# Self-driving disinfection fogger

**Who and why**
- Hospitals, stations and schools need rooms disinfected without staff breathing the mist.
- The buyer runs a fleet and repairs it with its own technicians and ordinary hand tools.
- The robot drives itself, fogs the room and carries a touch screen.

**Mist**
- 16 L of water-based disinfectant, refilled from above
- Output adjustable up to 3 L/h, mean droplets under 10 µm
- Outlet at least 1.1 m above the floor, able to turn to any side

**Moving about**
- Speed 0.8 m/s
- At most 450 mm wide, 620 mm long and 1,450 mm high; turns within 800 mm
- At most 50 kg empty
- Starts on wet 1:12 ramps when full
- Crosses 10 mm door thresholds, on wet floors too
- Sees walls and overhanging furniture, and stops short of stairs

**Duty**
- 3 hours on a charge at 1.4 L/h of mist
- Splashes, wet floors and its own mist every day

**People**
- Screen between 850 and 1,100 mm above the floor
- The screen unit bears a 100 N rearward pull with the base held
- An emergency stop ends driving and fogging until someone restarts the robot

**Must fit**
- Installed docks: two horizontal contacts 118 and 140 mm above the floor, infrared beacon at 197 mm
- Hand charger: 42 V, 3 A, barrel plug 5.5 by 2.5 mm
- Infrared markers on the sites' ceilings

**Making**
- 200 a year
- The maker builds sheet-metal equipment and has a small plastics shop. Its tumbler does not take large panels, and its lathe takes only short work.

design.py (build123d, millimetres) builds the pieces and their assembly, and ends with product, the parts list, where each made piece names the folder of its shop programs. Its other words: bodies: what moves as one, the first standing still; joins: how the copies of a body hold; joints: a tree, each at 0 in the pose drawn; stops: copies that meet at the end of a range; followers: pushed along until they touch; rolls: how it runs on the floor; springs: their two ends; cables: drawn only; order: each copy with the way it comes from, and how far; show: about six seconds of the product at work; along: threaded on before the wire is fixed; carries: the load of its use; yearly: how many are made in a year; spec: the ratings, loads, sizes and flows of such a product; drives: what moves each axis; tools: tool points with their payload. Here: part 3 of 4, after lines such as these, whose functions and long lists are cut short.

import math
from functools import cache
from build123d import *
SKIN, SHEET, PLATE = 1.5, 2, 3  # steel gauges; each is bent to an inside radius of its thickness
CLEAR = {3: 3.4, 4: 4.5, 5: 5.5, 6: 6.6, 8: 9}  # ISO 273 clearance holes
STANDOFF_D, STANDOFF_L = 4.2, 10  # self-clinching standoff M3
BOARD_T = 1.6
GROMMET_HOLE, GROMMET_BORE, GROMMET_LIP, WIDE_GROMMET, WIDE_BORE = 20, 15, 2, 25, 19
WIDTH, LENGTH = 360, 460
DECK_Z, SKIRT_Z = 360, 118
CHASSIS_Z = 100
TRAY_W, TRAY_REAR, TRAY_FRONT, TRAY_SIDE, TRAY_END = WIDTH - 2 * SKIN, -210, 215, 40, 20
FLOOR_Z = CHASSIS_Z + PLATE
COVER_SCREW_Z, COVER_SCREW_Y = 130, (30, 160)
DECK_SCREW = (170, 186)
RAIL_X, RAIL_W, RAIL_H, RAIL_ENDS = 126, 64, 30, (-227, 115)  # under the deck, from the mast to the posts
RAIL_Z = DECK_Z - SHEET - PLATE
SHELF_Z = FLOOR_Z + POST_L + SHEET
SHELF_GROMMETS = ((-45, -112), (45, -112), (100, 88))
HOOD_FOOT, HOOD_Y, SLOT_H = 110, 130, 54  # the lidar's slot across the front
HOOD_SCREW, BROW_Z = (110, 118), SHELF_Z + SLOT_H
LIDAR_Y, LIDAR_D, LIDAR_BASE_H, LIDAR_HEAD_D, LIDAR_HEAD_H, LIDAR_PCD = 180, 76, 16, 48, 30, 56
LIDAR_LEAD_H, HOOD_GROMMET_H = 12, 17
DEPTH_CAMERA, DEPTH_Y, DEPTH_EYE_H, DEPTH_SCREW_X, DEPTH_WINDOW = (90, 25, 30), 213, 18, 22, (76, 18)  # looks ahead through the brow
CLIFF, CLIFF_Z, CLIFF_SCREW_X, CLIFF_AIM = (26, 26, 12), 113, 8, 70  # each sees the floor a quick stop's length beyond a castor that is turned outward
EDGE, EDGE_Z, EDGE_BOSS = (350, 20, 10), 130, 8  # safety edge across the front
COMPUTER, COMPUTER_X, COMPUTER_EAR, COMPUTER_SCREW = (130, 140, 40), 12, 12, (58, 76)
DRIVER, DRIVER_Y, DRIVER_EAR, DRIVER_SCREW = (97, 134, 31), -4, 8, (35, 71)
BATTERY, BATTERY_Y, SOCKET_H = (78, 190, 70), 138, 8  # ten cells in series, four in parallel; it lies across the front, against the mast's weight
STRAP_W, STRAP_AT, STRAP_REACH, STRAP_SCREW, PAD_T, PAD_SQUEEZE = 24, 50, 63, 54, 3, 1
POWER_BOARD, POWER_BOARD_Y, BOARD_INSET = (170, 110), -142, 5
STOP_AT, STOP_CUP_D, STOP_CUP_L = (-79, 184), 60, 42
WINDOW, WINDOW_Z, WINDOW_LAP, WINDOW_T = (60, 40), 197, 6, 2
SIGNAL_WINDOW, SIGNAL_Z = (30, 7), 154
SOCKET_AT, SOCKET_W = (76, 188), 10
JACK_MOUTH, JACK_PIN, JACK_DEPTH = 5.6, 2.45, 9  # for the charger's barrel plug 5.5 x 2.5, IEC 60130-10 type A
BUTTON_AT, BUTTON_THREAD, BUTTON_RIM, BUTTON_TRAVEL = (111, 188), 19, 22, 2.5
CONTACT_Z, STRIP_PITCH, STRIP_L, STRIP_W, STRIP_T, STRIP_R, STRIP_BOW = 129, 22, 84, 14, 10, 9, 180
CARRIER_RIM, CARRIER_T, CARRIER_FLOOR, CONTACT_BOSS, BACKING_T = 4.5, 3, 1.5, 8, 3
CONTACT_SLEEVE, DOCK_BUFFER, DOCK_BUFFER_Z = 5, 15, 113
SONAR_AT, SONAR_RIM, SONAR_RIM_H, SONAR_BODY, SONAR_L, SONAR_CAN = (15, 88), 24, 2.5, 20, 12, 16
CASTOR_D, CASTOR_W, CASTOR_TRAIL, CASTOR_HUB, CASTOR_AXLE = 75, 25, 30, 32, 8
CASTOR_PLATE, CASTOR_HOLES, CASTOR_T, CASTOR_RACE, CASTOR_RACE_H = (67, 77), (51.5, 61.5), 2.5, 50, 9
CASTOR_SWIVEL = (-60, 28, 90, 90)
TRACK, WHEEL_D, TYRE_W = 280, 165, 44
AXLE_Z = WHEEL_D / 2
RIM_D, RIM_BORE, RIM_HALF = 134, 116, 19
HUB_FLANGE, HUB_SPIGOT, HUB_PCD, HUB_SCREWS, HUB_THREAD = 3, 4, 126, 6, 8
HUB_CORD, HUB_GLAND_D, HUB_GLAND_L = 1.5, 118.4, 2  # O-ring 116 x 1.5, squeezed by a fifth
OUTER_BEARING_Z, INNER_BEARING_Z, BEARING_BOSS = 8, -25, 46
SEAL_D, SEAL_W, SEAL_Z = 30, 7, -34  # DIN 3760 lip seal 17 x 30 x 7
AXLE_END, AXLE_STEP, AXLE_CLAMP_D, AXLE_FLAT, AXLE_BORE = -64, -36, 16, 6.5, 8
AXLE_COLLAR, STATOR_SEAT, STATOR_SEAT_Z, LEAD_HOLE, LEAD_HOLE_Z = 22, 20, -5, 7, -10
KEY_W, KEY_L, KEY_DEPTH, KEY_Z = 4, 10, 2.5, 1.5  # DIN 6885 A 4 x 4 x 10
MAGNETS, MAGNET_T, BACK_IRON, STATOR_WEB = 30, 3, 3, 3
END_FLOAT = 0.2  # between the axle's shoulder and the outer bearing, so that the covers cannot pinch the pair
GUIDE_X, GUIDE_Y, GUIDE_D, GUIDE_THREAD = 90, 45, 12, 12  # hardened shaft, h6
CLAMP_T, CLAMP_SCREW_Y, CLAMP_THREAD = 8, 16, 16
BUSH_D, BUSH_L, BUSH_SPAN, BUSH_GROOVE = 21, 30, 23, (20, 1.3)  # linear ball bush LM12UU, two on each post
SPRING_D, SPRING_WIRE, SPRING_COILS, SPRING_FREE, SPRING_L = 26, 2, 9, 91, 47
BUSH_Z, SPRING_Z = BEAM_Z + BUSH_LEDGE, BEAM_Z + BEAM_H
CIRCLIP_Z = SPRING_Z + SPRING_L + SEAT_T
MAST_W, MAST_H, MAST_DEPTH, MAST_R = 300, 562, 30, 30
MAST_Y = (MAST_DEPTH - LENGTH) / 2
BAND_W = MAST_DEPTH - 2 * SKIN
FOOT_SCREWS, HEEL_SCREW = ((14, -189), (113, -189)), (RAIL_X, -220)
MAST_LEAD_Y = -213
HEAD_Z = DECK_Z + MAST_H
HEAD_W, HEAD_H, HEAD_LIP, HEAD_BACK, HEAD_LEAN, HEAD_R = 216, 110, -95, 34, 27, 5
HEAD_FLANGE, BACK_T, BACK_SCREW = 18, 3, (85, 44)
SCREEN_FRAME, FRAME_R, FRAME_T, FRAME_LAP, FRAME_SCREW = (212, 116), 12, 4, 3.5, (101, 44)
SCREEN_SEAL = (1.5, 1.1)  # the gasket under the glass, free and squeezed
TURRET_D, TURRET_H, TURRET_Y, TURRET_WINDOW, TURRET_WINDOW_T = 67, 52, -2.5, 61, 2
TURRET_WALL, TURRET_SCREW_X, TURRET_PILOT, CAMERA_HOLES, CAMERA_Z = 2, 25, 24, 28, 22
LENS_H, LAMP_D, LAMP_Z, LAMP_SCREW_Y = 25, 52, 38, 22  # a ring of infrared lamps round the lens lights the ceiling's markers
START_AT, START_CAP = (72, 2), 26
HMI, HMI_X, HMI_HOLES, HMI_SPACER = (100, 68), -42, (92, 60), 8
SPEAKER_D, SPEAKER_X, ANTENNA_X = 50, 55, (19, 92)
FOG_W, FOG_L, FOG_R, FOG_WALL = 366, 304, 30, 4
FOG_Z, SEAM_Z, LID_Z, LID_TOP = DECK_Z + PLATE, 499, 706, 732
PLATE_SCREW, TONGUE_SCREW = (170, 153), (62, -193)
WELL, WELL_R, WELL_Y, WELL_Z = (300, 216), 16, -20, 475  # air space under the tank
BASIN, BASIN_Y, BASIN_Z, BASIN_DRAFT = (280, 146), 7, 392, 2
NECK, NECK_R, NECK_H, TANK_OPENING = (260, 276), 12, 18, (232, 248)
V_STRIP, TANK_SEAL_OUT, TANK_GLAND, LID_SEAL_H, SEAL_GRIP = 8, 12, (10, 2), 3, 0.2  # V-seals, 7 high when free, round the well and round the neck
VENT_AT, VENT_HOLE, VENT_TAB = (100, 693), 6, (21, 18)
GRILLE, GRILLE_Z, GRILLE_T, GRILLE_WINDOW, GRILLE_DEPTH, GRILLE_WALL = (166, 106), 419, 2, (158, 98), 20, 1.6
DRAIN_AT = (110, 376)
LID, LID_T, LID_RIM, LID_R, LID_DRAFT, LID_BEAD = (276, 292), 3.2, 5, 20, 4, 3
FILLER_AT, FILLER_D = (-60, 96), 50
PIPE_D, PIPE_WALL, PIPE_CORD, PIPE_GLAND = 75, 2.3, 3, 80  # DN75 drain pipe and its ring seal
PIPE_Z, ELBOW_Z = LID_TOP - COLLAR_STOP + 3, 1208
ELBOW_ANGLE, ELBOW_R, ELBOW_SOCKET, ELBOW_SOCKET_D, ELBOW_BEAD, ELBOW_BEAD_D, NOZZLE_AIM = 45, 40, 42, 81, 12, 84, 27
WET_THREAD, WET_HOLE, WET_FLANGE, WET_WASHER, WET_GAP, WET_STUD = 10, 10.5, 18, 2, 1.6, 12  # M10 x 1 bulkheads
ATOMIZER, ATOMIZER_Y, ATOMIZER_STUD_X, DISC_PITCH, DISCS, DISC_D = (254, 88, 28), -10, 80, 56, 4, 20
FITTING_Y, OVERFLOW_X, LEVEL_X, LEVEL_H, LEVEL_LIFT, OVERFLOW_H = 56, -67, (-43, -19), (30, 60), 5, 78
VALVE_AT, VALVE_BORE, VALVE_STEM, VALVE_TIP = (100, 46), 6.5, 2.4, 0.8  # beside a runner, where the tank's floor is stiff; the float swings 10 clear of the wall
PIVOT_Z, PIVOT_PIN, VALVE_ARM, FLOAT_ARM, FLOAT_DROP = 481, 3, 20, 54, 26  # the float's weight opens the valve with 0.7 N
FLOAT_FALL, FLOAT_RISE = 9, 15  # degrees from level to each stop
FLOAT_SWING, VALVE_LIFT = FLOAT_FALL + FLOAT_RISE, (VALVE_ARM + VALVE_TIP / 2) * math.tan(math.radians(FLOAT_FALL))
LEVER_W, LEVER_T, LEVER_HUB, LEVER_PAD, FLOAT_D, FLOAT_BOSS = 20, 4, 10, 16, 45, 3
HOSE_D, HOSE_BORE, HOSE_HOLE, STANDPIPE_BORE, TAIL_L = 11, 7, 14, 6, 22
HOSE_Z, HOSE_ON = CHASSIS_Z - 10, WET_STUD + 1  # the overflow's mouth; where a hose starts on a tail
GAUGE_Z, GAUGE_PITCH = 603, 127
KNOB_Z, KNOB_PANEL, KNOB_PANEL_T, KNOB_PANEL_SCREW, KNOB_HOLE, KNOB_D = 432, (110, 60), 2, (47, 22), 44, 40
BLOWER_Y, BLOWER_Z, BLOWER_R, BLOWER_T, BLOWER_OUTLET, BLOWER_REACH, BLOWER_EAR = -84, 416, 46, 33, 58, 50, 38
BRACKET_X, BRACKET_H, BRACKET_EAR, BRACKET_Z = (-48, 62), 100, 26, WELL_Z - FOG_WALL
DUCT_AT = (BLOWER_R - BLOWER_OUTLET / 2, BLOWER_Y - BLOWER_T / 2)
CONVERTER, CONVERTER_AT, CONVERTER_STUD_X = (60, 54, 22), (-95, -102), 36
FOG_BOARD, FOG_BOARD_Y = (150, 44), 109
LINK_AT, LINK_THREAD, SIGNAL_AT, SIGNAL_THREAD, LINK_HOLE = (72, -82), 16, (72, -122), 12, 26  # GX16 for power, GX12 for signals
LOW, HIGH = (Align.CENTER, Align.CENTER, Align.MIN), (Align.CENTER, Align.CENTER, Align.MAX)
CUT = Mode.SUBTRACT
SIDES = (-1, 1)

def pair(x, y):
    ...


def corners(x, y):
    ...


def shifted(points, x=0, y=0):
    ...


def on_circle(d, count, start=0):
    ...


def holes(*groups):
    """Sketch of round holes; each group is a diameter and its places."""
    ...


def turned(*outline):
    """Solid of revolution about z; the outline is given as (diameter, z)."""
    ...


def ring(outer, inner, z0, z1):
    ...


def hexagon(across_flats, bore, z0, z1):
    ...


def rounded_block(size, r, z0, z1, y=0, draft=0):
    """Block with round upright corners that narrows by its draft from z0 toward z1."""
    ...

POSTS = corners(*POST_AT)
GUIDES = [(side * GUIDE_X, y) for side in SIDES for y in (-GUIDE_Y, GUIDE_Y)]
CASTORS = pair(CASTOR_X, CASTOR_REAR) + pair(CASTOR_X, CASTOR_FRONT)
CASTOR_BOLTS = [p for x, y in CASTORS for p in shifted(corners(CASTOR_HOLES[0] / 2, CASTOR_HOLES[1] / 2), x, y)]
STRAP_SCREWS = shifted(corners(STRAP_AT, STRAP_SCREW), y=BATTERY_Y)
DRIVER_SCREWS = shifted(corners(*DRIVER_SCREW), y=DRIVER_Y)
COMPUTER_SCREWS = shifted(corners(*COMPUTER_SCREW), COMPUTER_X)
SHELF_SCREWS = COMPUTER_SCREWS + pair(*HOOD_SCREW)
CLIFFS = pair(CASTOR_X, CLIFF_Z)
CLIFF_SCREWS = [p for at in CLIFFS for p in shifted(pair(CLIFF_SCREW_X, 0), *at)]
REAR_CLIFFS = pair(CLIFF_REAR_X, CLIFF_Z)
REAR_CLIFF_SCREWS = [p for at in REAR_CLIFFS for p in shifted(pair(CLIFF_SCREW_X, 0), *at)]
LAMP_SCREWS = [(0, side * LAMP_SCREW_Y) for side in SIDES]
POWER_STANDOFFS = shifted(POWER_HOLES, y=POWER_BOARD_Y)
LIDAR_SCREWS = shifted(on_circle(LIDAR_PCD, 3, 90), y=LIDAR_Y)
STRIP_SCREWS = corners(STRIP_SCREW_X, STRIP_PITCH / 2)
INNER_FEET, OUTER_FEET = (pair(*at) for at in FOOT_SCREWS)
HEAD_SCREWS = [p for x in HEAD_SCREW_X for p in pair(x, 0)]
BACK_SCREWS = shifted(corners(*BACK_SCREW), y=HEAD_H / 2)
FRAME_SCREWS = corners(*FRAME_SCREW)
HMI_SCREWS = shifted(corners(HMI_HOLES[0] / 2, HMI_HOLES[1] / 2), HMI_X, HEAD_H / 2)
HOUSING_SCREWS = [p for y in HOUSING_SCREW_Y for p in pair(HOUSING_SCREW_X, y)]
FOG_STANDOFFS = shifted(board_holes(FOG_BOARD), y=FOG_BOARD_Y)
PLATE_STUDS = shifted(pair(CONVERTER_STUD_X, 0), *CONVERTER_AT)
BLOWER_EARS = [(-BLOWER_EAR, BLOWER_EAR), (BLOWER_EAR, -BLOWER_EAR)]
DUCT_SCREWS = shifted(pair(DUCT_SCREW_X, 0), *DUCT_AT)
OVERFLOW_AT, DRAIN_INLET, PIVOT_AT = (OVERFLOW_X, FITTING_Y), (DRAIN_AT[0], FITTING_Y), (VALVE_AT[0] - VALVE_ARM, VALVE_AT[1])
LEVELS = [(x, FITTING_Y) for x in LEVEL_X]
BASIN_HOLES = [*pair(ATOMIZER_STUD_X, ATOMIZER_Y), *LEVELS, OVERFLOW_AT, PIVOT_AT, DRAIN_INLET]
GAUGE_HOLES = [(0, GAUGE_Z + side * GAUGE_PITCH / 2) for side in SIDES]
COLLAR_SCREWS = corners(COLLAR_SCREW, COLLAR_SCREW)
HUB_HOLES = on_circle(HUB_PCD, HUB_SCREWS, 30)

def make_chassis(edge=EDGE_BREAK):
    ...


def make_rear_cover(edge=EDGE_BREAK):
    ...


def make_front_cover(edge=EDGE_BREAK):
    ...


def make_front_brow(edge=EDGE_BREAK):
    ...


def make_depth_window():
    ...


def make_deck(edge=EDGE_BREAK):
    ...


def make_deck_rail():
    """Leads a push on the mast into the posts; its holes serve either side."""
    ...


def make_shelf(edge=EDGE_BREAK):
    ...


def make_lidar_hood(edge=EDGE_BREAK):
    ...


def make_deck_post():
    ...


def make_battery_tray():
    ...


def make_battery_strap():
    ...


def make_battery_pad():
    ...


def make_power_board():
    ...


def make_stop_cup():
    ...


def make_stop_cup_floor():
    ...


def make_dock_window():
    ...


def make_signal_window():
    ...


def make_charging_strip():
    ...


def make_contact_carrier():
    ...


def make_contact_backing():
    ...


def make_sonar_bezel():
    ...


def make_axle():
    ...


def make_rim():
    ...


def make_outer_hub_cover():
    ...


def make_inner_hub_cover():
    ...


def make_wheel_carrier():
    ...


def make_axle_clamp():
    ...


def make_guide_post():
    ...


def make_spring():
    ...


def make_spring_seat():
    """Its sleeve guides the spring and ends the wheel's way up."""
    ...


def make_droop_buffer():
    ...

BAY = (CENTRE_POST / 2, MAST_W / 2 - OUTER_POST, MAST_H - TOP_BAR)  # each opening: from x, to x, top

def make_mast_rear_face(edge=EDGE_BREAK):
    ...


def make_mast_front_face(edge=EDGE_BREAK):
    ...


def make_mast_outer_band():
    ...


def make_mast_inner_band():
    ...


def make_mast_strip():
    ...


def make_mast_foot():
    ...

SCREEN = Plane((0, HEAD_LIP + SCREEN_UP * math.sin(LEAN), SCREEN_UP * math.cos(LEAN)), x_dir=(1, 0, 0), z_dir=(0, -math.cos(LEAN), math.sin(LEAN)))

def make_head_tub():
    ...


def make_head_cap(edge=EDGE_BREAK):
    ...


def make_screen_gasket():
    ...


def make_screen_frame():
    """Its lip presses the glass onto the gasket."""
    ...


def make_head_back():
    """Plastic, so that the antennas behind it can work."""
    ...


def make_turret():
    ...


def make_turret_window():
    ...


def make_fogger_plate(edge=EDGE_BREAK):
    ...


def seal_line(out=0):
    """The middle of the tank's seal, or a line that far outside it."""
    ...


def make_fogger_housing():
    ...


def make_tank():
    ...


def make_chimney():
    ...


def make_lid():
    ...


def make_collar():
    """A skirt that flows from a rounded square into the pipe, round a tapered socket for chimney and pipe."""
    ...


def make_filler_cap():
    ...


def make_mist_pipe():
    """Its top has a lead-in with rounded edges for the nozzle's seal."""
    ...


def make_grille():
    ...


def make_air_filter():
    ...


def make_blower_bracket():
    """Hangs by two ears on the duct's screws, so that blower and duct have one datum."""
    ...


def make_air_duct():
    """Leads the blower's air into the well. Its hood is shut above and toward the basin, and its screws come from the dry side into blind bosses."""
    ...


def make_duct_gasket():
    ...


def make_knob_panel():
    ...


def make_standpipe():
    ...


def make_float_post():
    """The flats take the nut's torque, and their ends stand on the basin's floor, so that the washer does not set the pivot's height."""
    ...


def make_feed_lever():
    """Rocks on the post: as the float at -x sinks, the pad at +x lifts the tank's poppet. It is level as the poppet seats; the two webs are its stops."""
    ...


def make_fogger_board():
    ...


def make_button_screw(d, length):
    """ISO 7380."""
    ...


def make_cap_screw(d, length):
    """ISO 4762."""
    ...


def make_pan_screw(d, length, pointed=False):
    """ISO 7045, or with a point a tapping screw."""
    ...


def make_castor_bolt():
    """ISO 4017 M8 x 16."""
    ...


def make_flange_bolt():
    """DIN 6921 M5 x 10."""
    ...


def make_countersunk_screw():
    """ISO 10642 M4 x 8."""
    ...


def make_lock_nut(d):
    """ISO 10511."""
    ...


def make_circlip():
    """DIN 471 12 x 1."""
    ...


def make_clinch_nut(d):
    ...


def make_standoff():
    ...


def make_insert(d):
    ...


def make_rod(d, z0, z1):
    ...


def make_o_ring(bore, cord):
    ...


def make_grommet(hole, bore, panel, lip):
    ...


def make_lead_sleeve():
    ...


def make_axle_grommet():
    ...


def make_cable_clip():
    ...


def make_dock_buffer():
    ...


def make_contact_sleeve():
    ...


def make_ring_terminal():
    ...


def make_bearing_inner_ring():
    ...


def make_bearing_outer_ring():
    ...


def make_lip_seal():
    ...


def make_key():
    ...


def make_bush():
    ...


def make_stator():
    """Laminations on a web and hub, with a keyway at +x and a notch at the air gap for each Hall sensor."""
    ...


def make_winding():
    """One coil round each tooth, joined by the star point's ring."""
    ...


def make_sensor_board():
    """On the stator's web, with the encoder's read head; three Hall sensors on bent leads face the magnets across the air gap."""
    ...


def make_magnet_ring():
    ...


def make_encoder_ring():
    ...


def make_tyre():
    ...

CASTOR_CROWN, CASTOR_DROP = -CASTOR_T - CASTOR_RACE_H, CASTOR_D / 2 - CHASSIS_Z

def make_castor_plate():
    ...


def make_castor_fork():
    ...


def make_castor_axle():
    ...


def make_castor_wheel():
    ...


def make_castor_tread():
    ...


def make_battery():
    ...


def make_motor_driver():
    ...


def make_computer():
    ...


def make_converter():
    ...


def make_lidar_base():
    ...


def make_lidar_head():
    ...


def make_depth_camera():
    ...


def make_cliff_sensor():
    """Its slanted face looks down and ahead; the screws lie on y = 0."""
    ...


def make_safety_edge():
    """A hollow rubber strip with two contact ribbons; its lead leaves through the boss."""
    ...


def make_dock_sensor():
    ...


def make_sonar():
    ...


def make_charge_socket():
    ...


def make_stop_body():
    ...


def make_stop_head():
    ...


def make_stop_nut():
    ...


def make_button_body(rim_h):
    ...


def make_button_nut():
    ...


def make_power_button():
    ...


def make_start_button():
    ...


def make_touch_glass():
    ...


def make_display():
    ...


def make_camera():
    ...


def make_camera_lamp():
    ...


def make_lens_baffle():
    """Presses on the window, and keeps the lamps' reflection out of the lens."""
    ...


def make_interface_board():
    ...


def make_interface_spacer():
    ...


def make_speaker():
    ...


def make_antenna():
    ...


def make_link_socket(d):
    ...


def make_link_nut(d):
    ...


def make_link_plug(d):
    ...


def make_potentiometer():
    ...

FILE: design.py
def make_potentiometer_shaft():
    with BuildPart() as shaft:
        add(make_rod(6, -1.5, 20))
        with Locations((0, 4.5, 20)):
            Box(6, 6, 10, align=HIGH, mode=CUT)
    return shaft.part


def make_potentiometer_nut():
    return hexagon(10, 7, 2, 4.5)


def make_knob():
    with BuildPart() as knob:
        add(turned((0, 20), (KNOB_D - 2, 20), (KNOB_D, 19), (KNOB_D, 0), (KNOB_D - 5, 0), (KNOB_D - 5, 17), (10, 17), (10, 4.5), (0, 4.5)))
        extrude(Plane.XY.offset(3) * holes((2.4, on_circle(KNOB_D + 0.6, 24))), 17, mode=CUT)
        with Locations((0, 0, -3)):
            add(make_potentiometer_shaft(), mode=CUT)
    return knob.part


# ---------------------------------------------------------------- bought: air and liquid; z = 0 lies on the wall that holds each
def blower_outline(inset):
    with BuildSketch() as outline:
        Circle(BLOWER_R - inset)
        with Locations((BLOWER_R - BLOWER_OUTLET / 2, BLOWER_REACH / 2)):
            RectangleRounded(BLOWER_OUTLET - 2 * inset, BLOWER_REACH, 0.1)
    return outline.sketch


def make_blower():
    with BuildPart() as blower:
        extrude(blower_outline(0.3), BLOWER_T - 0.3)
        with BuildSketch():
            for ear in BLOWER_EARS:
                SlotCenterPoint((0, 0), ear, 10)
        extrude(amount=4)
        extrude(Plane.XY.offset(1.5) * blower_outline(1.8), BLOWER_T - 3.3, mode=CUT)
        extrude(Plane.XY.offset(2) * holes((62, [(0, 0)])), BLOWER_T, mode=CUT)
        extrude(holes((CLEAR[4], BLOWER_EARS)), 4, mode=CUT)
        Cylinder(4, 18, align=LOW)
    return blower.part


def make_blower_wheel():
    with BuildPart() as wheel:
        add(turned((8.1, 3), (72, 3), (72, 4.5), (34, 4.5), (30, 20), (0, 20), (0, 18), (8.1, 18)))
        with Locations((0, 0, 4)), PolarLocations(31.5, 24):
            Box(8, 0.9, 24, rotation=(0, 0, 30), align=LOW)
    return wheel.part


def bulkhead(bore):
    """Outline of a hollow M10 x 1 stud under a flange that bears on a rubber washer."""
    return [(bore, -WET_STUD), (WET_THREAD, -WET_STUD), (WET_THREAD, WET_GAP), (WET_FLANGE, WET_GAP), (WET_FLANGE, WET_GAP + 3)]


def make_wet_washer():
    return ring(WET_FLANGE - 2, WET_THREAD, 0, WET_WASHER)


def make_wet_nut():
    return hexagon(14, WET_THREAD, 0, 5)


def strip_round(line, *section):
    """A strip along a closed line; its section is given outward from the line and upward."""
    with BuildPart() as strip:
        with BuildSketch(Plane.XZ.shift_origin((line.bounding_box().max.X, 0, 0))):
            Polygon(*section, align=None)
        sweep(path=line.wire())
    return strip.part


def make_tank_seal():
    """Its foot is pressed into the groove. The tank's own weight folds the lip, with 15 N in all, and the blower's pressure holds it shut."""
    foot, lip, tip = TANK_GLAND[0] / 2 + SEAL_GRIP, V_STRIP / 2, TANK_GLAND[1] + 0.3
    return strip_round(seal_line(), (-foot, 0), (foot, 0), (foot, 1.2), (lip, 1.2), (-lip, tip), (-lip, tip - 0.6), (1.4, 0.9), (-foot, 0.9))


def make_lid_seal():
    """Stretched over the tank's neck; its lip drags on the lid's skirt, and keeps splashes in."""
    with BuildSketch() as neck:
        RectangleRounded(*NECK, NECK_R)
    return strip_round(neck.sketch, (-SEAL_GRIP, 0), (0.7, 0), (0.7, V_STRIP - 1.4), (4.2, 1.3), (4.8, 1.7), (0.7, V_STRIP), (-SEAL_GRIP, V_STRIP))


def make_overflow_hose():
    """From the standpipe straight down to under the chassis."""
    return ring(HOSE_D, HOSE_BORE, 0, BASIN_Z - HOSE_ON - HOSE_Z)

def make_drain_hose():
    return ring(HOSE_D, HOSE_BORE, 0, FITTING_Y + FOG_L / 2 - 2 * HOSE_ON)


def make_hose_clip():
    with BuildPart() as clip:
        Cylinder(HOSE_D / 2 + 0.7, 6)
        with PolarLocations(HOSE_D / 2 + 2, 2, -25, 100):  # ears for the pliers
            Box(5, 0.7, 4)
        Cylinder(HOSE_D / 2, 6, mode=CUT)
    return clip.part


DISC_X = [(k - (DISCS - 1) / 2) * DISC_PITCH for k in range(DISCS)]
DISC_Z = WET_GAP + ATOMIZER[2] - 3


def make_atomizer():
    top = WET_GAP + ATOMIZER[2]
    with BuildPart() as atomizer:
        add(rounded_block(ATOMIZER[:2], 8, WET_GAP, top))
        extrude(Plane.XY.offset(top) * holes((32, [(x, 0) for x in DISC_X])), 2)  # the discs' clamping rings
        extrude(Plane.XY.offset(DISC_Z) * holes((DISC_D, [(x, 0) for x in DISC_X])), 6, mode=CUT)
        extrude(Plane.XY.offset(WET_GAP) * holes((WET_THREAD, pair(ATOMIZER_STUD_X, 0))), -WET_GAP - WET_STUD)
    return atomizer.part


def make_piezo_disc():
    return turned((0, 0), (DISC_D, 0), (DISC_D, 1.2), (0, 1.2))


VALVE_SEAT = WET_GAP + 3


def make_feed_valve():
    """Stands on the tank's floor; the spring in its tower shuts the poppet as the tank is lifted."""
    guide = VALVE_STEM + 0.2
    with BuildPart() as valve:
        add(turned(*bulkhead(VALVE_BORE), (WET_FLANGE, 14), (9, 16), (9, 28), (0, 28), (0, 26), (guide, 26), (guide, 12), (14, 12), (14, VALVE_SEAT), (VALVE_BORE, VALVE_SEAT)))
        with Locations((0, 0, VALVE_SEAT)):
            Box(2 * WET_FLANGE, 7, 7, align=LOW, mode=CUT)
            Box(7, 2 * WET_FLANGE, 7, align=LOW, mode=CUT)
    return valve.part


def make_feed_poppet():
    """Held open by the lever; shut, its stem ends 2 above the soles of the runners."""
    tip, disc = PIVOT_Z + VALVE_LIFT - SEAM_Z - FOG_WALL, VALVE_SEAT + VALVE_LIFT
    return turned((0, tip), (VALVE_TIP, tip), (VALVE_STEM, tip + 0.8), (VALVE_STEM, disc), (12, disc), (12, disc + 2), (VALVE_STEM, disc + 2), (VALVE_STEM, 24), (0, 24))


def make_feed_float():
    """z = 0 is the face of its tapped boss."""
    with BuildPart() as ball:
        with Locations((0, 0, -FLOAT_BOSS - FLOAT_D / 2)):
            Sphere(FLOAT_D / 2)
        Cylinder(4, 2 * FLOAT_BOSS, align=HIGH)
        extrude(holes((4, [(0, 0)])), -6, mode=CUT)
    return ball.part


def make_level_switch(high):
    return turned(*bulkhead(0), (8, WET_GAP + 3), (8, high - 2), (13, high - 2), (13, high), (8, high), (8, high + 16 + LEVEL_LIFT),
                  (13, high + 16 + LEVEL_LIFT), (13, high + 18 + LEVEL_LIFT), (0, high + 18 + LEVEL_LIFT))


def make_level_float():
    return ring(19, 8.4, 0, 16)


def make_drain_inlet():
    return turned(*bulkhead(6), (6, WET_GAP + 3))


def make_drain_elbow():
    """Its top face squeezes a washer under the basin."""
    z, top = DRAIN_AT[1] - BASIN_Z, -FOG_WALL - WET_GAP
    with BuildPart() as elbow:
        add(turned((0, z - 6), (16, z - 6), (16, top), (WET_THREAD, top), (WET_THREAD, -WET_STUD - 1), (6, -WET_STUD - 1), (6, z - 3), (0, z - 3)))
        extrude(Plane.XZ.offset(6) * holes((8, [(0, z)])), 16)
        extrude(Plane.XZ * holes((5, [(0, z)])), 22, mode=CUT)
    return elbow.part


def make_drain_outlet():
    """A coupling that stays shut until a hose is plugged in, which leads to a bucket; a hose tail inside."""
    with BuildPart() as outlet:
        add(turned((5, -22), (8, -22), (8, -WET_STUD), *bulkhead(0)[1:3], (15, WET_GAP), (15, 11), (13, 12), (8, 12), (8, 4), (0, 4), (0, 2), (5, 2)))
        with Locations((0, 7, 8)):  # latch
            Box(8, 4, 5)
    return outlet.part


def make_level_gauge():
    with BuildPart() as gauge:
        with BuildSketch(Plane.XY.offset(WET_GAP)):
            SlotCenterToCenter(GAUGE_PITCH, 22, rotation=90)
        extrude(amount=12)
        fillet(gauge.edges().group_by(Axis.Z)[-1], 4)
        studs = [(0, side * GAUGE_PITCH / 2) for side in SIDES]
        extrude(Plane.XY.offset(WET_GAP) * holes((WET_THREAD, studs)), -WET_GAP - WET_STUD)
        with BuildSketch(Plane.XY.offset(WET_GAP + 3)):
            SlotCenterToCenter(GAUGE_PITCH, 10, rotation=90)
        extrude(amount=6, mode=CUT)
        extrude(Plane.XY.offset(-WET_STUD) * holes((5, studs)), WET_STUD + WET_GAP + 3, mode=CUT)
    return gauge.part


def make_vent_plug():
    wide, high = VENT_TAB
    with BuildPart() as plug:
        with BuildSketch() as tab:
            with Locations((0, LID_Z - VENT_AT[1] - high / 2)):
                Rectangle(wide, high)
            fillet(tab.vertices().group_by(Axis.Y)[0], wide / 2 - 1)
        extrude(amount=1.5)
        stem = VENT_HOLE + 0.1
        add(turned((0, 0), (stem, 0), (stem, -FOG_WALL - 0.2), (stem + 1, -FOG_WALL - 0.6), (stem - 2, -FOG_WALL - 3), (0, -FOG_WALL - 3)))
    return plug.part


def make_elbow():
    """45 degree drain elbow with two sockets; z = 0 stands on the pipe's end and the mouth leans toward +y."""
    bore, mouth, gland = PIPE_D + 0.4, -ELBOW_SOCKET, ELBOW_BEAD / 2 - ELBOW_SOCKET
    socket = turned((PIPE_D - 4, 0), (bore, 0), (bore, gland + 2), (PIPE_GLAND, gland + 2), (PIPE_GLAND, gland - 2), (bore, gland - 2), (bore, mouth + 1),
                    (bore + 2, mouth), (ELBOW_BEAD_D, mouth), (ELBOW_BEAD_D, mouth + ELBOW_BEAD), (ELBOW_SOCKET_D, mouth + ELBOW_BEAD),
                    (ELBOW_SOCKET_D, 2), (PIPE_D - 4, 2))
    hinge = Axis((0, ELBOW_R, 0), (-1, 0, 0))
    with BuildPart() as elbow:
        with BuildSketch():
            Circle(PIPE_D / 2 + 1)
            Circle(PIPE_D / 2 - 1.9, mode=CUT)
        revolve(axis=hinge, revolution_arc=ELBOW_ANGLE)
        add(socket)
        add(socket.rotate(Axis.X, 180).rotate(hinge, ELBOW_ANGLE))
        pip = Plane.XZ.offset(ELBOW_BEAD_D / 2).shift_origin((0, -ELBOW_BEAD_D / 2, -gland)) * turned((0, -1), (6, -1), (6, 0.5), (4, 1.3), (0, 1.3))
        add(pip.rotate(hinge, ELBOW_ANGLE))  # the moulder's gate, on the back of the upper bead
    return elbow.part


# ================================================================ places
def up(points, z):
    return [Location((x, y, z)) for x, y in points]


def down(points, z):
    return [Location((x, y, z), (180, 0, 0)) for x, y in points]


def rearward(points, y):
    """Places at (x, z) whose z axis points to the rear."""
    return [Location((x, y, z), (90, 0, 0)) for x, z in points]


def forward(points, y):
    return [Location((x, y, z), (90, 180, 0)) for x, z in points]


def lifted(place, z):
    return place * Location((0, 0, z))


def copies(piece, places):
    return [place * piece for place in places]


def within(frames, places):
    return [frame * place for frame in frames for place in places]


MIDDLE = [(0, 0)]
WALL_Y, WALL_IN = -LENGTH / 2, SKIN - LENGTH / 2
MODULES = [Location((side * TRACK / 2, 0, AXLE_Z), (0, 0, 90 - 90 * side)) for side in SIDES]  # x points outward
HUBS = within(MODULES, [Rotation(0, 90, 0)])
HUB_FACES = up(MIDDLE, RIM_HALF) + down(MIDDLE, -RIM_HALF)
BEARINGS = within(HUBS, up(MIDDLE, OUTER_BEARING_Z + END_FLOAT) + up(MIDDLE, INNER_BEARING_Z))
SWIVELS = [Location((x, y, CHASSIS_Z), (0, 0, angle)) for (x, y), angle in zip(CASTORS, CASTOR_SWIVEL)]
CASTOR_AXLES = within(SWIVELS, rearward([(-CASTOR_TRAIL, CASTOR_DROP)], 0))
STOP = rearward([STOP_AT], WALL_IN + STOP_CUP_L)[0]
POWER_BUTTON = rearward([BUTTON_AT], WALL_Y)[0]
MAST = Location((0, MAST_Y, DECK_Z))
MAST_HALVES = [MAST * Rotation(0, 0, angle) for angle in (180, 0)]
HEAD = Location((0, MAST_Y, HEAD_Z))
FACE = HEAD * Location(SCREEN)
TURRET = HEAD * Location((0, TURRET_Y, HEAD_H))
START = HEAD * up([START_AT], HEAD_H)[0]
BLOWER = rearward([(0, BLOWER_Z)], BLOWER_Y)[0]
KNOB = forward([(0, KNOB_Z)], FOG_L / 2)[0]
DRAIN = rearward([DRAIN_AT], -FOG_L / 2)[0]
VALVE = up([VALVE_AT], SEAM_Z + FOG_WALL)[0]
PIVOT = up([PIVOT_AT], PIVOT_Z)[0]
LEVER = PIVOT * Rotation(0, -FLOAT_FALL, 0)  # the basin is dry, and the lever lies on its lower stop
FLOAT = LEVER * Location((FLOAT_D / 2 + FLOAT_BOSS - FLOAT_ARM, 0, -FLOAT_DROP), (0, 90, 0))
BATTERY_SEAT = Location((0, BATTERY_Y, FLOOR_Z), (0, 0, 90))
STRAPS = within([BATTERY_SEAT], up([(0, -STRAP_AT), (0, STRAP_AT)], SKIN))
WET_SEATS = up(BASIN_HOLES, BASIN_Z) + [DRAIN, VALVE] + forward(GAUGE_HOLES, FOG_L / 2) + down([DRAIN_INLET], BASIN_Z - FOG_WALL)
POWER_BOARD_Z, FOG_BOARD_Z = CHASSIS_Z + STANDOFF_L, DECK_Z + STANDOFF_L
CONTACTS = shifted(STRIP_SCREWS, y=CONTACT_Z)
COVER_SCREWS = [Location((side * WIDTH / 2, end * y, COVER_SCREW_Z), (0, 90 * side, 0)) for side in SIDES for end in SIDES for y in COVER_SCREW_Y]
DOCK_SEAT = rearward([(0, DOCK_BUFFER_Z)], TRAY_REAR)[0]
LEAD_CLIP, LEAD_Z = (58, 6), SHELF_Z - SHEET - 4.8  # the motor leads run under the shelf
TERMINAL_T = 0.8

if __name__ == "__main__":
    assembly = Compound(children=[
        Location((0, 0, CHASSIS_Z)) * make_chassis(),  # Chassis-1
        Location((0, 0, SKIRT_Z)) * make_rear_cover(),  # Rear cover-1
        Location((0, 0, SKIRT_Z), (0, 0, 180)) * make_front_cover(),  # Front cover-1
        Location((0, 0, SKIRT_Z), (0, 0, 180)) * make_front_brow(),  # Front brow-1
        Location((0, 0, DECK_Z - SHEET)) * make_deck(),  # Deck-1
        *copies(make_deck_rail(), up(pair(RAIL_X, 0), RAIL_Z)),  # Deck rail
        Location((0, 0, SHELF_Z - SHEET)) * make_shelf(),  # Shelf-1
        Location((0, HOOD_Y, SHELF_Z)) * make_lidar_hood(),  # Lidar hood-1
        *copies(make_deck_post(), up(POSTS, FLOOR_Z) + up(POSTS, SHELF_Z)),  # Deck post
        *copies(make_rod(5, -24, 0), up(POSTS, SHELF_Z + 11)),  # Post stud
        *copies(make_button_screw(5, 12), down(POSTS, CHASSIS_Z) + up(POSTS, DECK_Z)),  # Post screw
        *copies(make_button_screw(4, 8), COVER_SCREWS),  # Cover screw
        *copies(make_clinch_nut(4), within(COVER_SCREWS, down(MIDDLE, -SKIN - PLATE)) + down(DRIVER_SCREWS, CHASSIS_Z)),  # Chassis nut
        *copies(make_clinch_nut(4), down(corners(*DECK_SCREW), DECK_Z - SHEET - SKIN)),  # Deck nut
        *copies(make_button_screw(4, 8), up(corners(*DECK_SCREW), DECK_Z)),  # Deck screw
        *copies(make_clinch_nut(5), down(corners(*PLATE_SCREW), DECK_Z - SHEET - SKIN) + down(pair(*TONGUE_SCREW), DECK_Z - SHEET)),  # Plate nut
        *copies(make_button_screw(5, 10), up(corners(*PLATE_SCREW) + pair(*TONGUE_SCREW), FOG_Z)),  # Plate screw

        BATTERY_SEAT * make_battery_tray(),  # Battery tray-1
        lifted(BATTERY_SEAT, SKIN) * make_battery(),  # Battery-1
        *copies(make_battery_strap(), STRAPS),  # Battery strap
        *copies(make_battery_pad(), within(STRAPS, up(MIDDLE, BATTERY[2] - PAD_SQUEEZE))),  # Battery pad
        *copies(make_button_screw(5, 10), down(STRAP_SCREWS, CHASSIS_Z)),  # Strap screw
        *copies(make_clinch_nut(5), within(STRAPS, up(pair(STRAP_SCREW, 0), SKIN))),  # Strap nut
        Location((0, DRIVER_Y, FLOOR_Z)) * make_motor_driver(),  # Motor driver-1
        *copies(make_button_screw(4, 8), up(DRIVER_SCREWS, FLOOR_Z + 2)),  # Driver screw
        Location((0, POWER_BOARD_Y, POWER_BOARD_Z)) * make_power_board(),  # Power board-1
        *copies(make_standoff(), up(POWER_STANDOFFS, CHASSIS_Z) + up(FOG_STANDOFFS, DECK_Z)),  # Standoff
        *copies(make_pan_screw(3, 6), up(POWER_STANDOFFS, POWER_BOARD_Z + BOARD_T) + up(FOG_STANDOFFS, FOG_BOARD_Z + BOARD_T)),  # Board screw
        Location((COMPUTER_X, 0, SHELF_Z)) * make_computer(),  # Computer-1
        *copies(make_button_screw(4, 6), up(COMPUTER_SCREWS, SHELF_Z + 2) + up(pair(*HOOD_SCREW), SHELF_Z + SKIN)),  # Shelf screw
        *copies(make_clinch_nut(4), down(SHELF_SCREWS, SHELF_Z - SHEET)),  # Shelf nut
        *copies(make_cable_clip(), down(pair(*LEAD_CLIP), SHELF_Z - SHEET)),  # Cable clip
        Location((0, LIDAR_Y, SHELF_Z)) * make_lidar_base(),  # Lidar base-1
        Location((0, LIDAR_Y, SHELF_Z)) * make_lidar_head(),  # Lidar head-1
        *copies(make_button_screw(3, 8), down(LIDAR_SCREWS, SHELF_Z - SHEET)),  # Lidar screw
        Location((0, DEPTH_Y, BROW_Z + SKIN)) * make_depth_camera(),  # Depth camera-1
        *copies(make_button_screw(3, 6), down(pair(DEPTH_SCREW_X, DEPTH_Y), BROW_Z)),  # Depth screw
        *copies(make_depth_window(), rearward([(0, BROW_Z + SKIN + DEPTH_EYE_H)], -WALL_IN)),  # Depth window
        *copies(make_cliff_sensor(), forward(CLIFFS, TRAY_FRONT) + rearward(REAR_CLIFFS, TRAY_REAR)),  # Cliff sensor
        *copies(make_button_screw(3, 16), forward(CLIFF_SCREWS, TRAY_FRONT + CLIFF[2]) + rearward(REAR_CLIFF_SCREWS, TRAY_REAR - CLIFF[2])),  # Cliff screw
        *copies(make_safety_edge(), forward([(0, EDGE_Z)], -WALL_Y)),  # Safety edge
        *copies(make_grommet(WIDE_GROMMET, WIDE_BORE, SHEET, 3), up(SHELF_GROMMETS, SHELF_Z)),  # Shelf grommet
        *copies(make_grommet(GROMMET_HOLE, GROMMET_BORE, SKIN, GROMMET_LIP), forward([(0, SHELF_Z + HOOD_GROMMET_H)], HOOD_Y)),  # Hood grommet
        *copies(make_grommet(GROMMET_HOLE, GROMMET_BORE, SHEET, GROMMET_LIP), up([(0, MAST_LEAD_Y)], DECK_Z) + up([OVERFLOW_AT], SHELF_Z)),  # Deck grommet
        Location((*OVERFLOW_AT, FLOOR_Z)) * make_grommet(GROMMET_HOLE, GROMMET_BORE, PLATE, GROMMET_LIP),  # Chassis grommet-1

        STOP * make_stop_cup(),  # Stop cup-1
        lifted(STOP, -SKIN) * make_stop_cup_floor(),  # Stop cup floor-1
        STOP * make_stop_body(),  # Stop body-1
        STOP * make_stop_head(),  # Stop head-1
        STOP * make_stop_nut(),  # Stop nut-1
        POWER_BUTTON * make_button_body(2),  # Power button body-1
        POWER_BUTTON * make_power_button(),  # Power button-1
        POWER_BUTTON * make_button_nut(),  # Power button nut-1
        *copies(make_charge_socket(), rearward([SOCKET_AT], WALL_Y)),  # Charge socket
        *copies(make_rod(JACK_PIN, -JACK_DEPTH, 0), rearward([SOCKET_AT], WALL_Y)),  # Charge socket pin
        *copies(make_dock_window(), rearward([(0, WINDOW_Z)], WALL_IN + WINDOW_T)),  # Dock window
        *copies(make_dock_sensor(), rearward([(0, WINDOW_Z)], WALL_IN + WINDOW_T)),  # Dock sensor
        *copies(make_signal_window(), rearward([(0, SIGNAL_Z)], WALL_IN)),  # Signal window
        *copies(make_contact_carrier(), rearward([(0, CONTACT_Z)], WALL_Y)),  # Contact carrier
        *copies(make_contact_backing(), rearward([(0, CONTACT_Z)], WALL_IN + BACKING_T)),  # Contact backing
        *copies(make_charging_strip(), rearward([(0, CONTACT_Z + side * STRIP_PITCH / 2) for side in SIDES], WALL_Y - CARRIER_FLOOR)),  # Charging strip
        *copies(make_contact_sleeve(), rearward(CONTACTS[::2], WALL_IN + BACKING_T)),  # Contact sleeve
        *copies(make_ring_terminal(), forward(CONTACTS[::2], WALL_IN + BACKING_T)),  # Ring terminal
        *copies(make_pan_screw(3, 10), forward(CONTACTS[::2], WALL_IN + BACKING_T + TERMINAL_T) + forward(CONTACTS[1::2], WALL_IN + BACKING_T)),  # Strip screw
        DOCK_SEAT * make_dock_buffer(),  # Dock buffer-1
        DOCK_SEAT * down(MIDDLE, -PLATE)[0] * make_lock_nut(4),  # Buffer nut-1
        *copies(make_sonar_bezel(), rearward(pair(*SONAR_AT), WALL_Y)),  # Sonar bezel
        *copies(make_sonar(), rearward(pair(*SONAR_AT), WALL_Y)),  # Sonar

        *copies(make_castor_plate(), up(CASTORS, CHASSIS_Z)),  # Castor plate
        *copies(make_castor_fork(), SWIVELS),  # Castor fork
        *copies(make_castor_axle(), CASTOR_AXLES),  # Castor axle
        *copies(make_castor_wheel(), CASTOR_AXLES),  # Castor wheel
        *copies(make_castor_tread(), CASTOR_AXLES),  # Castor tread
        *copies(make_castor_bolt(), down(CASTOR_BOLTS, CHASSIS_Z - CASTOR_T)),  # Castor bolt
        *copies(make_lock_nut(8), up(CASTOR_BOLTS, FLOOR_Z)),  # Castor nut

        *copies(make_axle(), HUBS),  # Axle
        *copies(make_key(), within(HUBS, [Location((STATOR_SEAT / 2 - KEY_DEPTH, 0, KEY_Z), (0, 90, 0))])),  # Key
        *copies(make_lead_sleeve(), within(HUBS, [Location((AXLE_COLLAR / 2, 0, LEAD_HOLE_Z), (0, 90, 0))])),  # Lead grommet
        *copies(make_axle_grommet(), within(HUBS, down(MIDDLE, AXLE_END))),  # Axle grommet
        *copies(make_stator(), HUBS),  # Stator
        *copies(make_winding(), HUBS),  # Winding
        *copies(make_sensor_board(), within(HUBS, up(MIDDLE, -STATOR_WEB / 2))),  # Sensor board
        *copies(make_magnet_ring(), HUBS),  # Magnet ring
        *copies(make_encoder_ring(), within(HUBS, up(MIDDLE, HUB_SPIGOT - RIM_HALF))),  # Encoder ring
        *copies(make_rim(), HUBS),  # Rim
        *copies(make_tyre(), HUBS),  # Tyre
        *copies(make_outer_hub_cover(), within(HUBS, HUB_FACES[:1])),  # Outer hub cover
        *copies(make_inner_hub_cover(), within(HUBS, HUB_FACES[1:])),  # Inner hub cover
        *copies(make_o_ring(RIM_BORE - 0.3, HUB_CORD), within(HUBS, within(HUB_FACES, up(MIDDLE, -HUB_GLAND_L / 2)))),  # Hub seal
        *copies(make_button_screw(3, 10), within(HUBS, within(HUB_FACES, up(HUB_HOLES, HUB_FLANGE)))),  # Hub screw
        *copies(make_bearing_inner_ring(), BEARINGS),  # Bearing inner ring
        *copies(make_bearing_outer_ring(), BEARINGS),  # Bearing outer ring
        *copies(make_lip_seal(), within(HUBS, up(MIDDLE, SEAL_Z))),  # Lip seal
        *copies(make_wheel_carrier(), [Location((side * GUIDE_X, 0, AXLE_Z)) * Location(Plane.YZ) for side in SIDES]),  # Wheel carrier
        *copies(make_axle_clamp(), up(pair(GUIDE_X, 0), AXLE_Z - AXLE_FLAT - CLAMP_T)),  # Axle clamp
        *copies(make_cap_screw(6, 20), down([(side * GUIDE_X, y) for side in SIDES for y in (-CLAMP_SCREW_Y, CLAMP_SCREW_Y)], AXLE_Z - AXLE_FLAT - CLAMP_T)),  # Clamp screw
        *copies(make_bush(), up(GUIDES, BUSH_Z + BUSH_L)),  # Upper bush
        *copies(make_bush(), up(GUIDES, BUSH_Z)),  # Lower bush
        *copies(make_guide_post(), up(GUIDES, FLOOR_Z)),  # Guide post
        *copies(make_droop_buffer(), up(GUIDES, FLOOR_Z)),  # Droop buffer
        *copies(make_spring(), up(GUIDES, SPRING_Z)),  # Spring
        *copies(make_spring_seat(), up(GUIDES, SPRING_Z + SPRING_L)),  # Spring seat
        *copies(make_circlip(), up(GUIDES, CIRCLIP_Z)),  # Circlip
        *copies(make_flange_bolt(), down(GUIDES, CHASSIS_Z) + up(GUIDES, SHELF_Z)),  # Guide screw

        MAST * Location((0, -BAND_W / 2, 0), (90, 0, 0)) * make_mast_rear_face(),  # Mast rear face-1
        MAST * Location((0, MAST_DEPTH / 2, 0), (90, 0, 0)) * make_mast_front_face(),  # Mast front face-1
        MAST * Rotation(90, 0, 0) * make_mast_outer_band(),  # Mast outer band-1
        *copies(make_mast_inner_band(), within(MAST_HALVES, [Rotation(90, 0, 0)])),  # Mast inner band
        *copies(make_mast_strip(), within(MAST_HALVES, [Location((BAY[0], 0, PLATE), (0, -90, 0))])),  # Mast strip
        MAST * make_mast_foot(),  # Mast foot-1
        *copies(make_clinch_nut(5), down(INNER_FEET, DECK_Z - SHEET) + down(OUTER_FEET, RAIL_Z) + up(pair(*HEEL_SCREW), DECK_Z + PLATE)),  # Foot nut
        *copies(make_button_screw(5, 8), up(INNER_FEET, DECK_Z + PLATE)),  # Foot screw
        *copies(make_button_screw(5, 12), up(OUTER_FEET, DECK_Z + PLATE) + down(pair(*HEEL_SCREW), RAIL_Z)),  # Rail screw

        HEAD * make_head_tub(),  # Head tub-1
        HEAD * make_head_cap(),  # Head cap-1
        *copies(make_head_back(), within([HEAD], rearward(MIDDLE, HEAD_BACK + BACK_T))),  # Head back
        *copies(make_clinch_nut(5), within([HEAD], up(HEAD_SCREWS, SKIN))),  # Head nut
        *copies(make_cap_screw(5, 8), within([HEAD], down(HEAD_SCREWS, -SKIN))),  # Head screw
        lifted(HEAD, SKIN) * make_grommet(GROMMET_HOLE, GROMMET_BORE, 2 * SKIN, GROMMET_LIP),  # Head grommet-1
        *copies(make_clinch_nut(3), within([HEAD], rearward(BACK_SCREWS, HEAD_BACK - SKIN))),  # Back nut
        *copies(make_button_screw(3, 8), within([HEAD], forward(BACK_SCREWS, HEAD_BACK + BACK_T))),  # Back screw
        FACE * make_screen_gasket(),  # Screen gasket-1
        lifted(FACE, SCREEN_SEAL[1]) * make_touch_glass(),  # Touch glass-1
        lifted(FACE, SCREEN_SEAL[1]) * make_display(),  # Display-1
        FACE * make_screen_frame(),  # Screen frame-1
        *copies(make_clinch_nut(3), within([FACE], down(FRAME_SCREWS, -SKIN))),  # Frame nut
        *copies(make_button_screw(3, 8), within([FACE], up(FRAME_SCREWS, FRAME_T))),  # Frame screw
        *copies(make_interface_board(), within([HEAD], rearward([(HMI_X, HEAD_H / 2)], HEAD_BACK - HMI_SPACER))),  # Interface board
        *copies(make_interface_spacer(), within([HEAD], rearward(HMI_SCREWS, HEAD_BACK))),  # Interface spacer
        *copies(make_button_screw(3, 6), within([HEAD], forward(HMI_SCREWS, HEAD_BACK + BACK_T) + rearward(HMI_SCREWS, HEAD_BACK - HMI_SPACER - BOARD_T))),  # Interface screw
        *copies(make_speaker(), within([HEAD], rearward([(SPEAKER_X, HEAD_H / 2)], HEAD_BACK))),  # Speaker
        *copies(make_antenna(), within([HEAD], rearward([(x, HEAD_H / 2) for x in ANTENNA_X], HEAD_BACK))),  # Antenna
        TURRET * make_turret(),  # Turret-1
        lifted(TURRET, TURRET_H - TURRET_WINDOW_T) * make_turret_window(),  # Turret window-1
        *copies(make_pan_screw(2.9, 9.5, True), within([TURRET], down(pair(TURRET_SCREW_X, 0), -SKIN))),  # Turret screw
        lifted(TURRET, CAMERA_Z) * make_camera(),  # Camera-1
        lifted(TURRET, LAMP_Z) * make_camera_lamp(),  # Camera lamp-1

        lifted(TURRET, CAMERA_Z + LENS_H) * make_lens_baffle(),  # Lens baffle-1
        *copies(make_pan_screw(2.2, 6.5, True), within([TURRET], up(corners(CAMERA_HOLES / 2, CAMERA_HOLES / 2), CAMERA_Z + BOARD_T) + up(LAMP_SCREWS, LAMP_Z + BOARD_T))),  # Camera screw
        START * make_button_body(5),  # Start button body-1
        START * make_start_button(),  # Start button-1
        START * make_button_nut(),  # Start button nut-1

        Location((0, 0, DECK_Z)) * make_fogger_plate(),  # Fogger plate-1
        Location((0, 0, FOG_Z)) * make_fogger_housing(),  # Fogger housing-1
        *copies(make_insert(4), down(HOUSING_SCREWS, FOG_Z)),  # Housing insert
        *copies(make_countersunk_screw(), down(HOUSING_SCREWS, DECK_Z + 0.02)),  # Housing screw
        *copies(make_rod(4, 0, 12), up(PLATE_STUDS, DECK_Z)),  # Plate stud
        *copies(make_lock_nut(4), up(PLATE_STUDS, FOG_Z + SHEET)),  # Stud nut
        Location((0, BLOWER_Y, BRACKET_Z)) * make_blower_bracket(),  # Blower bracket-1
        BLOWER * make_blower(),  # Blower-1
        BLOWER * make_blower_wheel(),  # Blower wheel-1
        *copies(make_button_screw(4, 8), within([BLOWER], up(BLOWER_EARS, 4))),  # Blower screw
        *copies(make_clinch_nut(4), within([BLOWER], down(BLOWER_EARS, -SHEET))),  # Blower nut
        Location((*DUCT_AT, WELL_Z + WET_GAP)) * make_air_duct(),  # Air duct-1
        Location((*DUCT_AT, WELL_Z + (WET_GAP - WET_WASHER) / 2)) * make_duct_gasket(),  # Duct gasket-1
        *copies(make_pan_screw(2.9, 16, True), down(DUCT_SCREWS, BRACKET_Z - SHEET)),  # Duct screw
        *copies(make_grille(), rearward([(0, GRILLE_Z)], -FOG_L / 2)),  # Grille
        *copies(make_air_filter(), rearward([(0, GRILLE_Z)], GRILLE_DEPTH - GRILLE_WALL - FOG_L / 2)),  # Air filter
        Location((*CONVERTER_AT, FOG_Z)) * make_converter(),  # Converter-1
        Location((0, FOG_BOARD_Y, FOG_BOARD_Z)) * make_fogger_board(),  # Fogger board-1
        Location((*LINK_AT, DECK_Z)) * make_link_socket(LINK_THREAD),  # Link socket-1
        Location((*LINK_AT, FOG_Z)) * make_link_nut(LINK_THREAD),  # Link nut-1
        Location((*LINK_AT, DECK_Z)) * make_link_plug(LINK_THREAD),  # Link plug-1
        Location((*SIGNAL_AT, DECK_Z)) * make_link_socket(SIGNAL_THREAD),  # Signal socket-1
        Location((*SIGNAL_AT, FOG_Z)) * make_link_nut(SIGNAL_THREAD),  # Signal nut-1
        Location((*SIGNAL_AT, DECK_Z)) * make_link_plug(SIGNAL_THREAD),  # Signal plug-1
        KNOB * make_knob_panel(),  # Knob panel-1
        *copies(make_insert(3), within([KNOB], up(corners(*KNOB_PANEL_SCREW), 0))),  # Panel insert
        *copies(make_button_screw(3, 6), within([KNOB], up(corners(*KNOB_PANEL_SCREW), KNOB_PANEL_T))),  # Panel screw
        KNOB * make_potentiometer(),  # Potentiometer-1
        KNOB * make_potentiometer_shaft(),  # Potentiometer shaft-1
        KNOB * make_potentiometer_nut(),  # Potentiometer nut-1
        lifted(KNOB, 3) * make_knob(),  # Knob-1
        Location((0, ATOMIZER_Y, BASIN_Z)) * make_atomizer(),  # Atomizer-1
        *copies(make_piezo_disc(), up([(x, ATOMIZER_Y) for x in DISC_X], BASIN_Z + DISC_Z)),  # Piezo disc
        Location((*LEVELS[0], BASIN_Z)) * make_level_switch(LEVEL_H[0]),  # Low switch-1
        Location((*LEVELS[0], BASIN_Z + LEVEL_H[0])) * make_level_float(),  # Low float-1
        Location((*LEVELS[1], BASIN_Z)) * make_level_switch(LEVEL_H[1]),  # High switch-1
        Location((*LEVELS[1], BASIN_Z + LEVEL_H[1])) * make_level_float(),  # High float-1
        Location((*OVERFLOW_AT, BASIN_Z)) * make_standpipe(),  # Standpipe-1
        Location((*PIVOT_AT, BASIN_Z)) * make_float_post(),  # Float post-1
        PIVOT * rearward(MIDDLE, LEVER_W / 2)[0] * make_rod(PIVOT_PIN, 0, LEVER_W),  # Pivot pin-1
        LEVER * make_feed_lever(),  # Feed lever-1
        FLOAT * make_feed_float(),  # Feed float-1
        lifted(FLOAT, LEVER_T) * make_button_screw(4, 8),  # Float screw-1
        Location((*DRAIN_INLET, BASIN_Z)) * make_drain_inlet(),  # Drain inlet-1
        Location((*DRAIN_INLET, BASIN_Z)) * make_drain_elbow(),  # Drain elbow-1
        DRAIN * make_drain_outlet(),  # Drain outlet-1
        *copies(make_wet_washer(), within(WET_SEATS, up(MIDDLE, (WET_GAP - WET_WASHER) / 2))),  # Wet washer
        *copies(make_wet_nut(), within(WET_SEATS[:6] + WET_SEATS[7:-1], down(MIDDLE, -FOG_WALL))),  # Wet nut
        Location((*OVERFLOW_AT, HOSE_Z)) * make_overflow_hose(),  # Overflow hose-1
        *copies(make_drain_hose(), rearward([DRAIN_AT], FITTING_Y - HOSE_ON)),  # Drain hose
        *copies(make_hose_clip(), up([OVERFLOW_AT], BASIN_Z - WET_STUD - 4.5) + rearward([DRAIN_AT], FITTING_Y - 17) + [lifted(DRAIN, -17)]),  # Hose clip
        Location((0, 0, SEAM_Z - TANK_GLAND[1])) * make_tank_seal(),  # Tank seal-1
        Location((0, 0, SEAM_Z)) * make_tank(),  # Tank-1
        Location((0, 0, SEAM_Z)) * make_chimney(),  # Chimney-1
        VALVE * make_feed_valve(),  # Feed valve-1
        VALVE * make_feed_poppet(),  # Feed poppet-1
        *copies(make_level_gauge(), forward([(0, GAUGE_Z)], FOG_L / 2)),  # Level gauge
        *copies(make_vent_plug(), rearward([VENT_AT], -FOG_L / 2)),  # Vent plug
        Location((0, 0, LID_Z + LID_SEAL_H)) * make_lid_seal(),  # Lid seal-1
        Location((0, 0, LID_Z)) * make_lid(),  # Lid-1
        Location((*FILLER_AT, LID_TOP)) * make_filler_cap(),  # Filler cap-1
        Location((0, 0, LID_TOP)) * make_collar(),  # Collar-1
        *copies(make_pan_screw(2.9, 9.5, True), down(COLLAR_SCREWS, LID_TOP - LID_T)),  # Collar screw
        Location((0, 0, PIPE_Z)) * make_mist_pipe(),  # Mist pipe-1
        Location((0, 0, ELBOW_Z - ELBOW_SOCKET + ELBOW_BEAD / 2)) * make_o_ring(PIPE_D - 0.5, PIPE_CORD),  # Pipe seal-1
        Location((0, 0, ELBOW_Z), (0, 0, NOZZLE_AIM)) * make_elbow(),  # Nozzle elbow-1
    ])

# ================================================================ product
UP, DOWN, FORE, AFT, RIGHT, LEFT = [0, 0, 1], [0, 0, -1], [0, 1, 0], [0, -1, 0], [1, 0, 0], [-1, 0, 0]
WHITE, BLACK, STEEL, ALU = "white paint", "black plastic", "steel DC01", "aluminium 6061-T6"


def made(name, material, finish):
    return {name: {"folder": name.lower().replace(" ", "_"), "material": material, "finish": finish}}


def bought(what, finish, material, grams, threads=(), **more):
    return {"bought": what, "finish": finish, "material": material, "grams": grams, **({"threads": list(threads)} if threads else {}), **more}


def thread(male, d, pitch, z0, z1, at=(0, 0)):
    return {"male": male, "d": d, "pitch": pitch, "from": [*at, z0], "to": [*at, z1]}


def each(name, first, last=None):
    return [f"{name}-{k}" for k in range(first, (last or first) + 1)]


def share(name, count, k):
    """The k-th set of count copies."""
    return each(name, (k - 1) * count + 1, k * count)


def one(k, *names):
    return [f"{name}-{k}" for name in names]


def join(these, to, how):
    return [[copy, to, how] for copy in these]


def put(these, way=None, travel=40):
    return {"put": these, "from": list(way), "travel": travel} if way else {"put": these}


def group(name, *steps):
    return {"group": name, "steps": list(steps)}


def where(place, x=0, y=0, z=0):
    return [round(v, 3) for v in (place * Location((x, y, z))).position]


def facing(place):
    return [round(v, 6) for v in place.z_axis.direction]


STAINLESS = {"material": "stainless steel 304", "finish": "stainless steel"}  # A2, as the mist corrodes; screws without a lock nut get medium thread locker where they go into metal
WET_MALE = thread(True, WET_THREAD, 1, 0, -WET_STUD)
BUTTON_MALE = thread(True, BUTTON_THREAD, 1, 0, -16)
CASTOR = "apparatus castor with ball-race swivel, plate 77 x 67, rubber tread 75 x 25, 60 kg"
STATOR_KIT = "frameless outrunner stator 103 x 20, 36 V 150 W, 0.8 N m/A, with Hall sensors and encoder head"
LIDAR, E_STOP = "2D lidar with brushless spindle motor, 12 m, 10 Hz, 5 V 2 W", "emergency stop 16 mm, twist to release, 2 NC, 3 A"
POWER_SWITCH, START_SWITCH = "latching push switch 19 mm, 48 V 3 A", "push button 19 mm with mushroom cap, 24 V 1 A"
SCREEN_UNIT, JACK = "7-inch IPS touch display 1024 x 600, 5 V 2 W", "snap-in DC socket 5.5 x 2.5, 48 V 5 A"
FAN, POT = "centrifugal blower 97 x 33 with brushless motor, 12 V 10 W", "potentiometer 16 mm, 10 k, 300 degrees, with friction"
MISTER = "ultrasonic atomizer, 4 discs, 1.7 MHz, 3 L/h, 36 V DC 150 W, with thermal cut-out"
LOW_LEVEL, HIGH_LEVEL = (f"reed float switch M10, {high} mm" for high in LEVEL_H)
TANK_VALVE = "spring-closed poppet valve for a humidifier tank, M10 x 1, bore 6.5, opens at 0.3 N"
BUSH = "linear ball bush 12 x 21 x 30, standard, 410 N"

PIECES = {
    **made("Chassis", "mild steel S235", WHITE), **made("Rear cover", STEEL, WHITE), **made("Front cover", STEEL, WHITE),
    **made("Front brow", STEEL, WHITE), **made("Deck", STEEL, WHITE), **made("Shelf", STEEL, WHITE), **made("Lidar hood", STEEL, "black paint"),
    **made("Deck rail", "mild steel S235", WHITE), **made("Deck post", ALU, "aluminium"),
    **made("Battery tray", STEEL, WHITE), **made("Battery strap", STEEL, WHITE),
    **made("Battery pad", "foam", "black foam"), **made("Power board", "FR4", "green plastic"),
    **made("Stop cup", "mild steel S235", WHITE), **made("Stop cup floor", STEEL, WHITE),
    **made("Dock window", "acrylic", "#15151c plastic"), **made("Signal window", "acrylic", "light grey plastic"),
    **made("Depth window", "acrylic", "#15151c plastic"),
    **made("Contact carrier", "PA12", "white plastic"), **made("Contact backing", "ABS", BLACK),
    **made("Charging strip", "copper", "copper"), **made("Sonar bezel", ALU, "aluminium"),
    **made("Axle", "steel C45", "steel"), **made("Rim", ALU, "aluminium"), **made("Outer hub cover", ALU, "aluminium"),
    **made("Inner hub cover", ALU, "aluminium"), **made("Wheel carrier", ALU, "aluminium"),
    **made("Axle clamp", "mild steel S235", "zinc steel"), **made("Guide post", "hardened shaft steel", "ground steel"),
    **made("Droop buffer", "rubber", "black rubber"), **made("Spring", "spring steel", "steel"), **made("Spring seat", ALU, "aluminium"),
    **made("Mast rear face", STEEL, WHITE), **made("Mast front face", STEEL, WHITE), **made("Mast outer band", STEEL, WHITE),
    **made("Mast inner band", STEEL, WHITE), **made("Mast strip", STEEL, WHITE), **made("Mast foot", "mild steel S235", WHITE),
    **made("Head tub", STEEL, WHITE), **made("Head cap", STEEL, WHITE), **made("Head back", "ABS", "white plastic"),
    **made("Screen gasket", "foam", "black foam"), **made("Screen frame", ALU, "black paint"),
    **made("Turret", "PA12", "white plastic"), **made("Turret window", "acrylic", "#26242a plastic"),
    **made("Fogger plate", "mild steel S235", WHITE), **made("Fogger housing", "HDPE", "white plastic"),
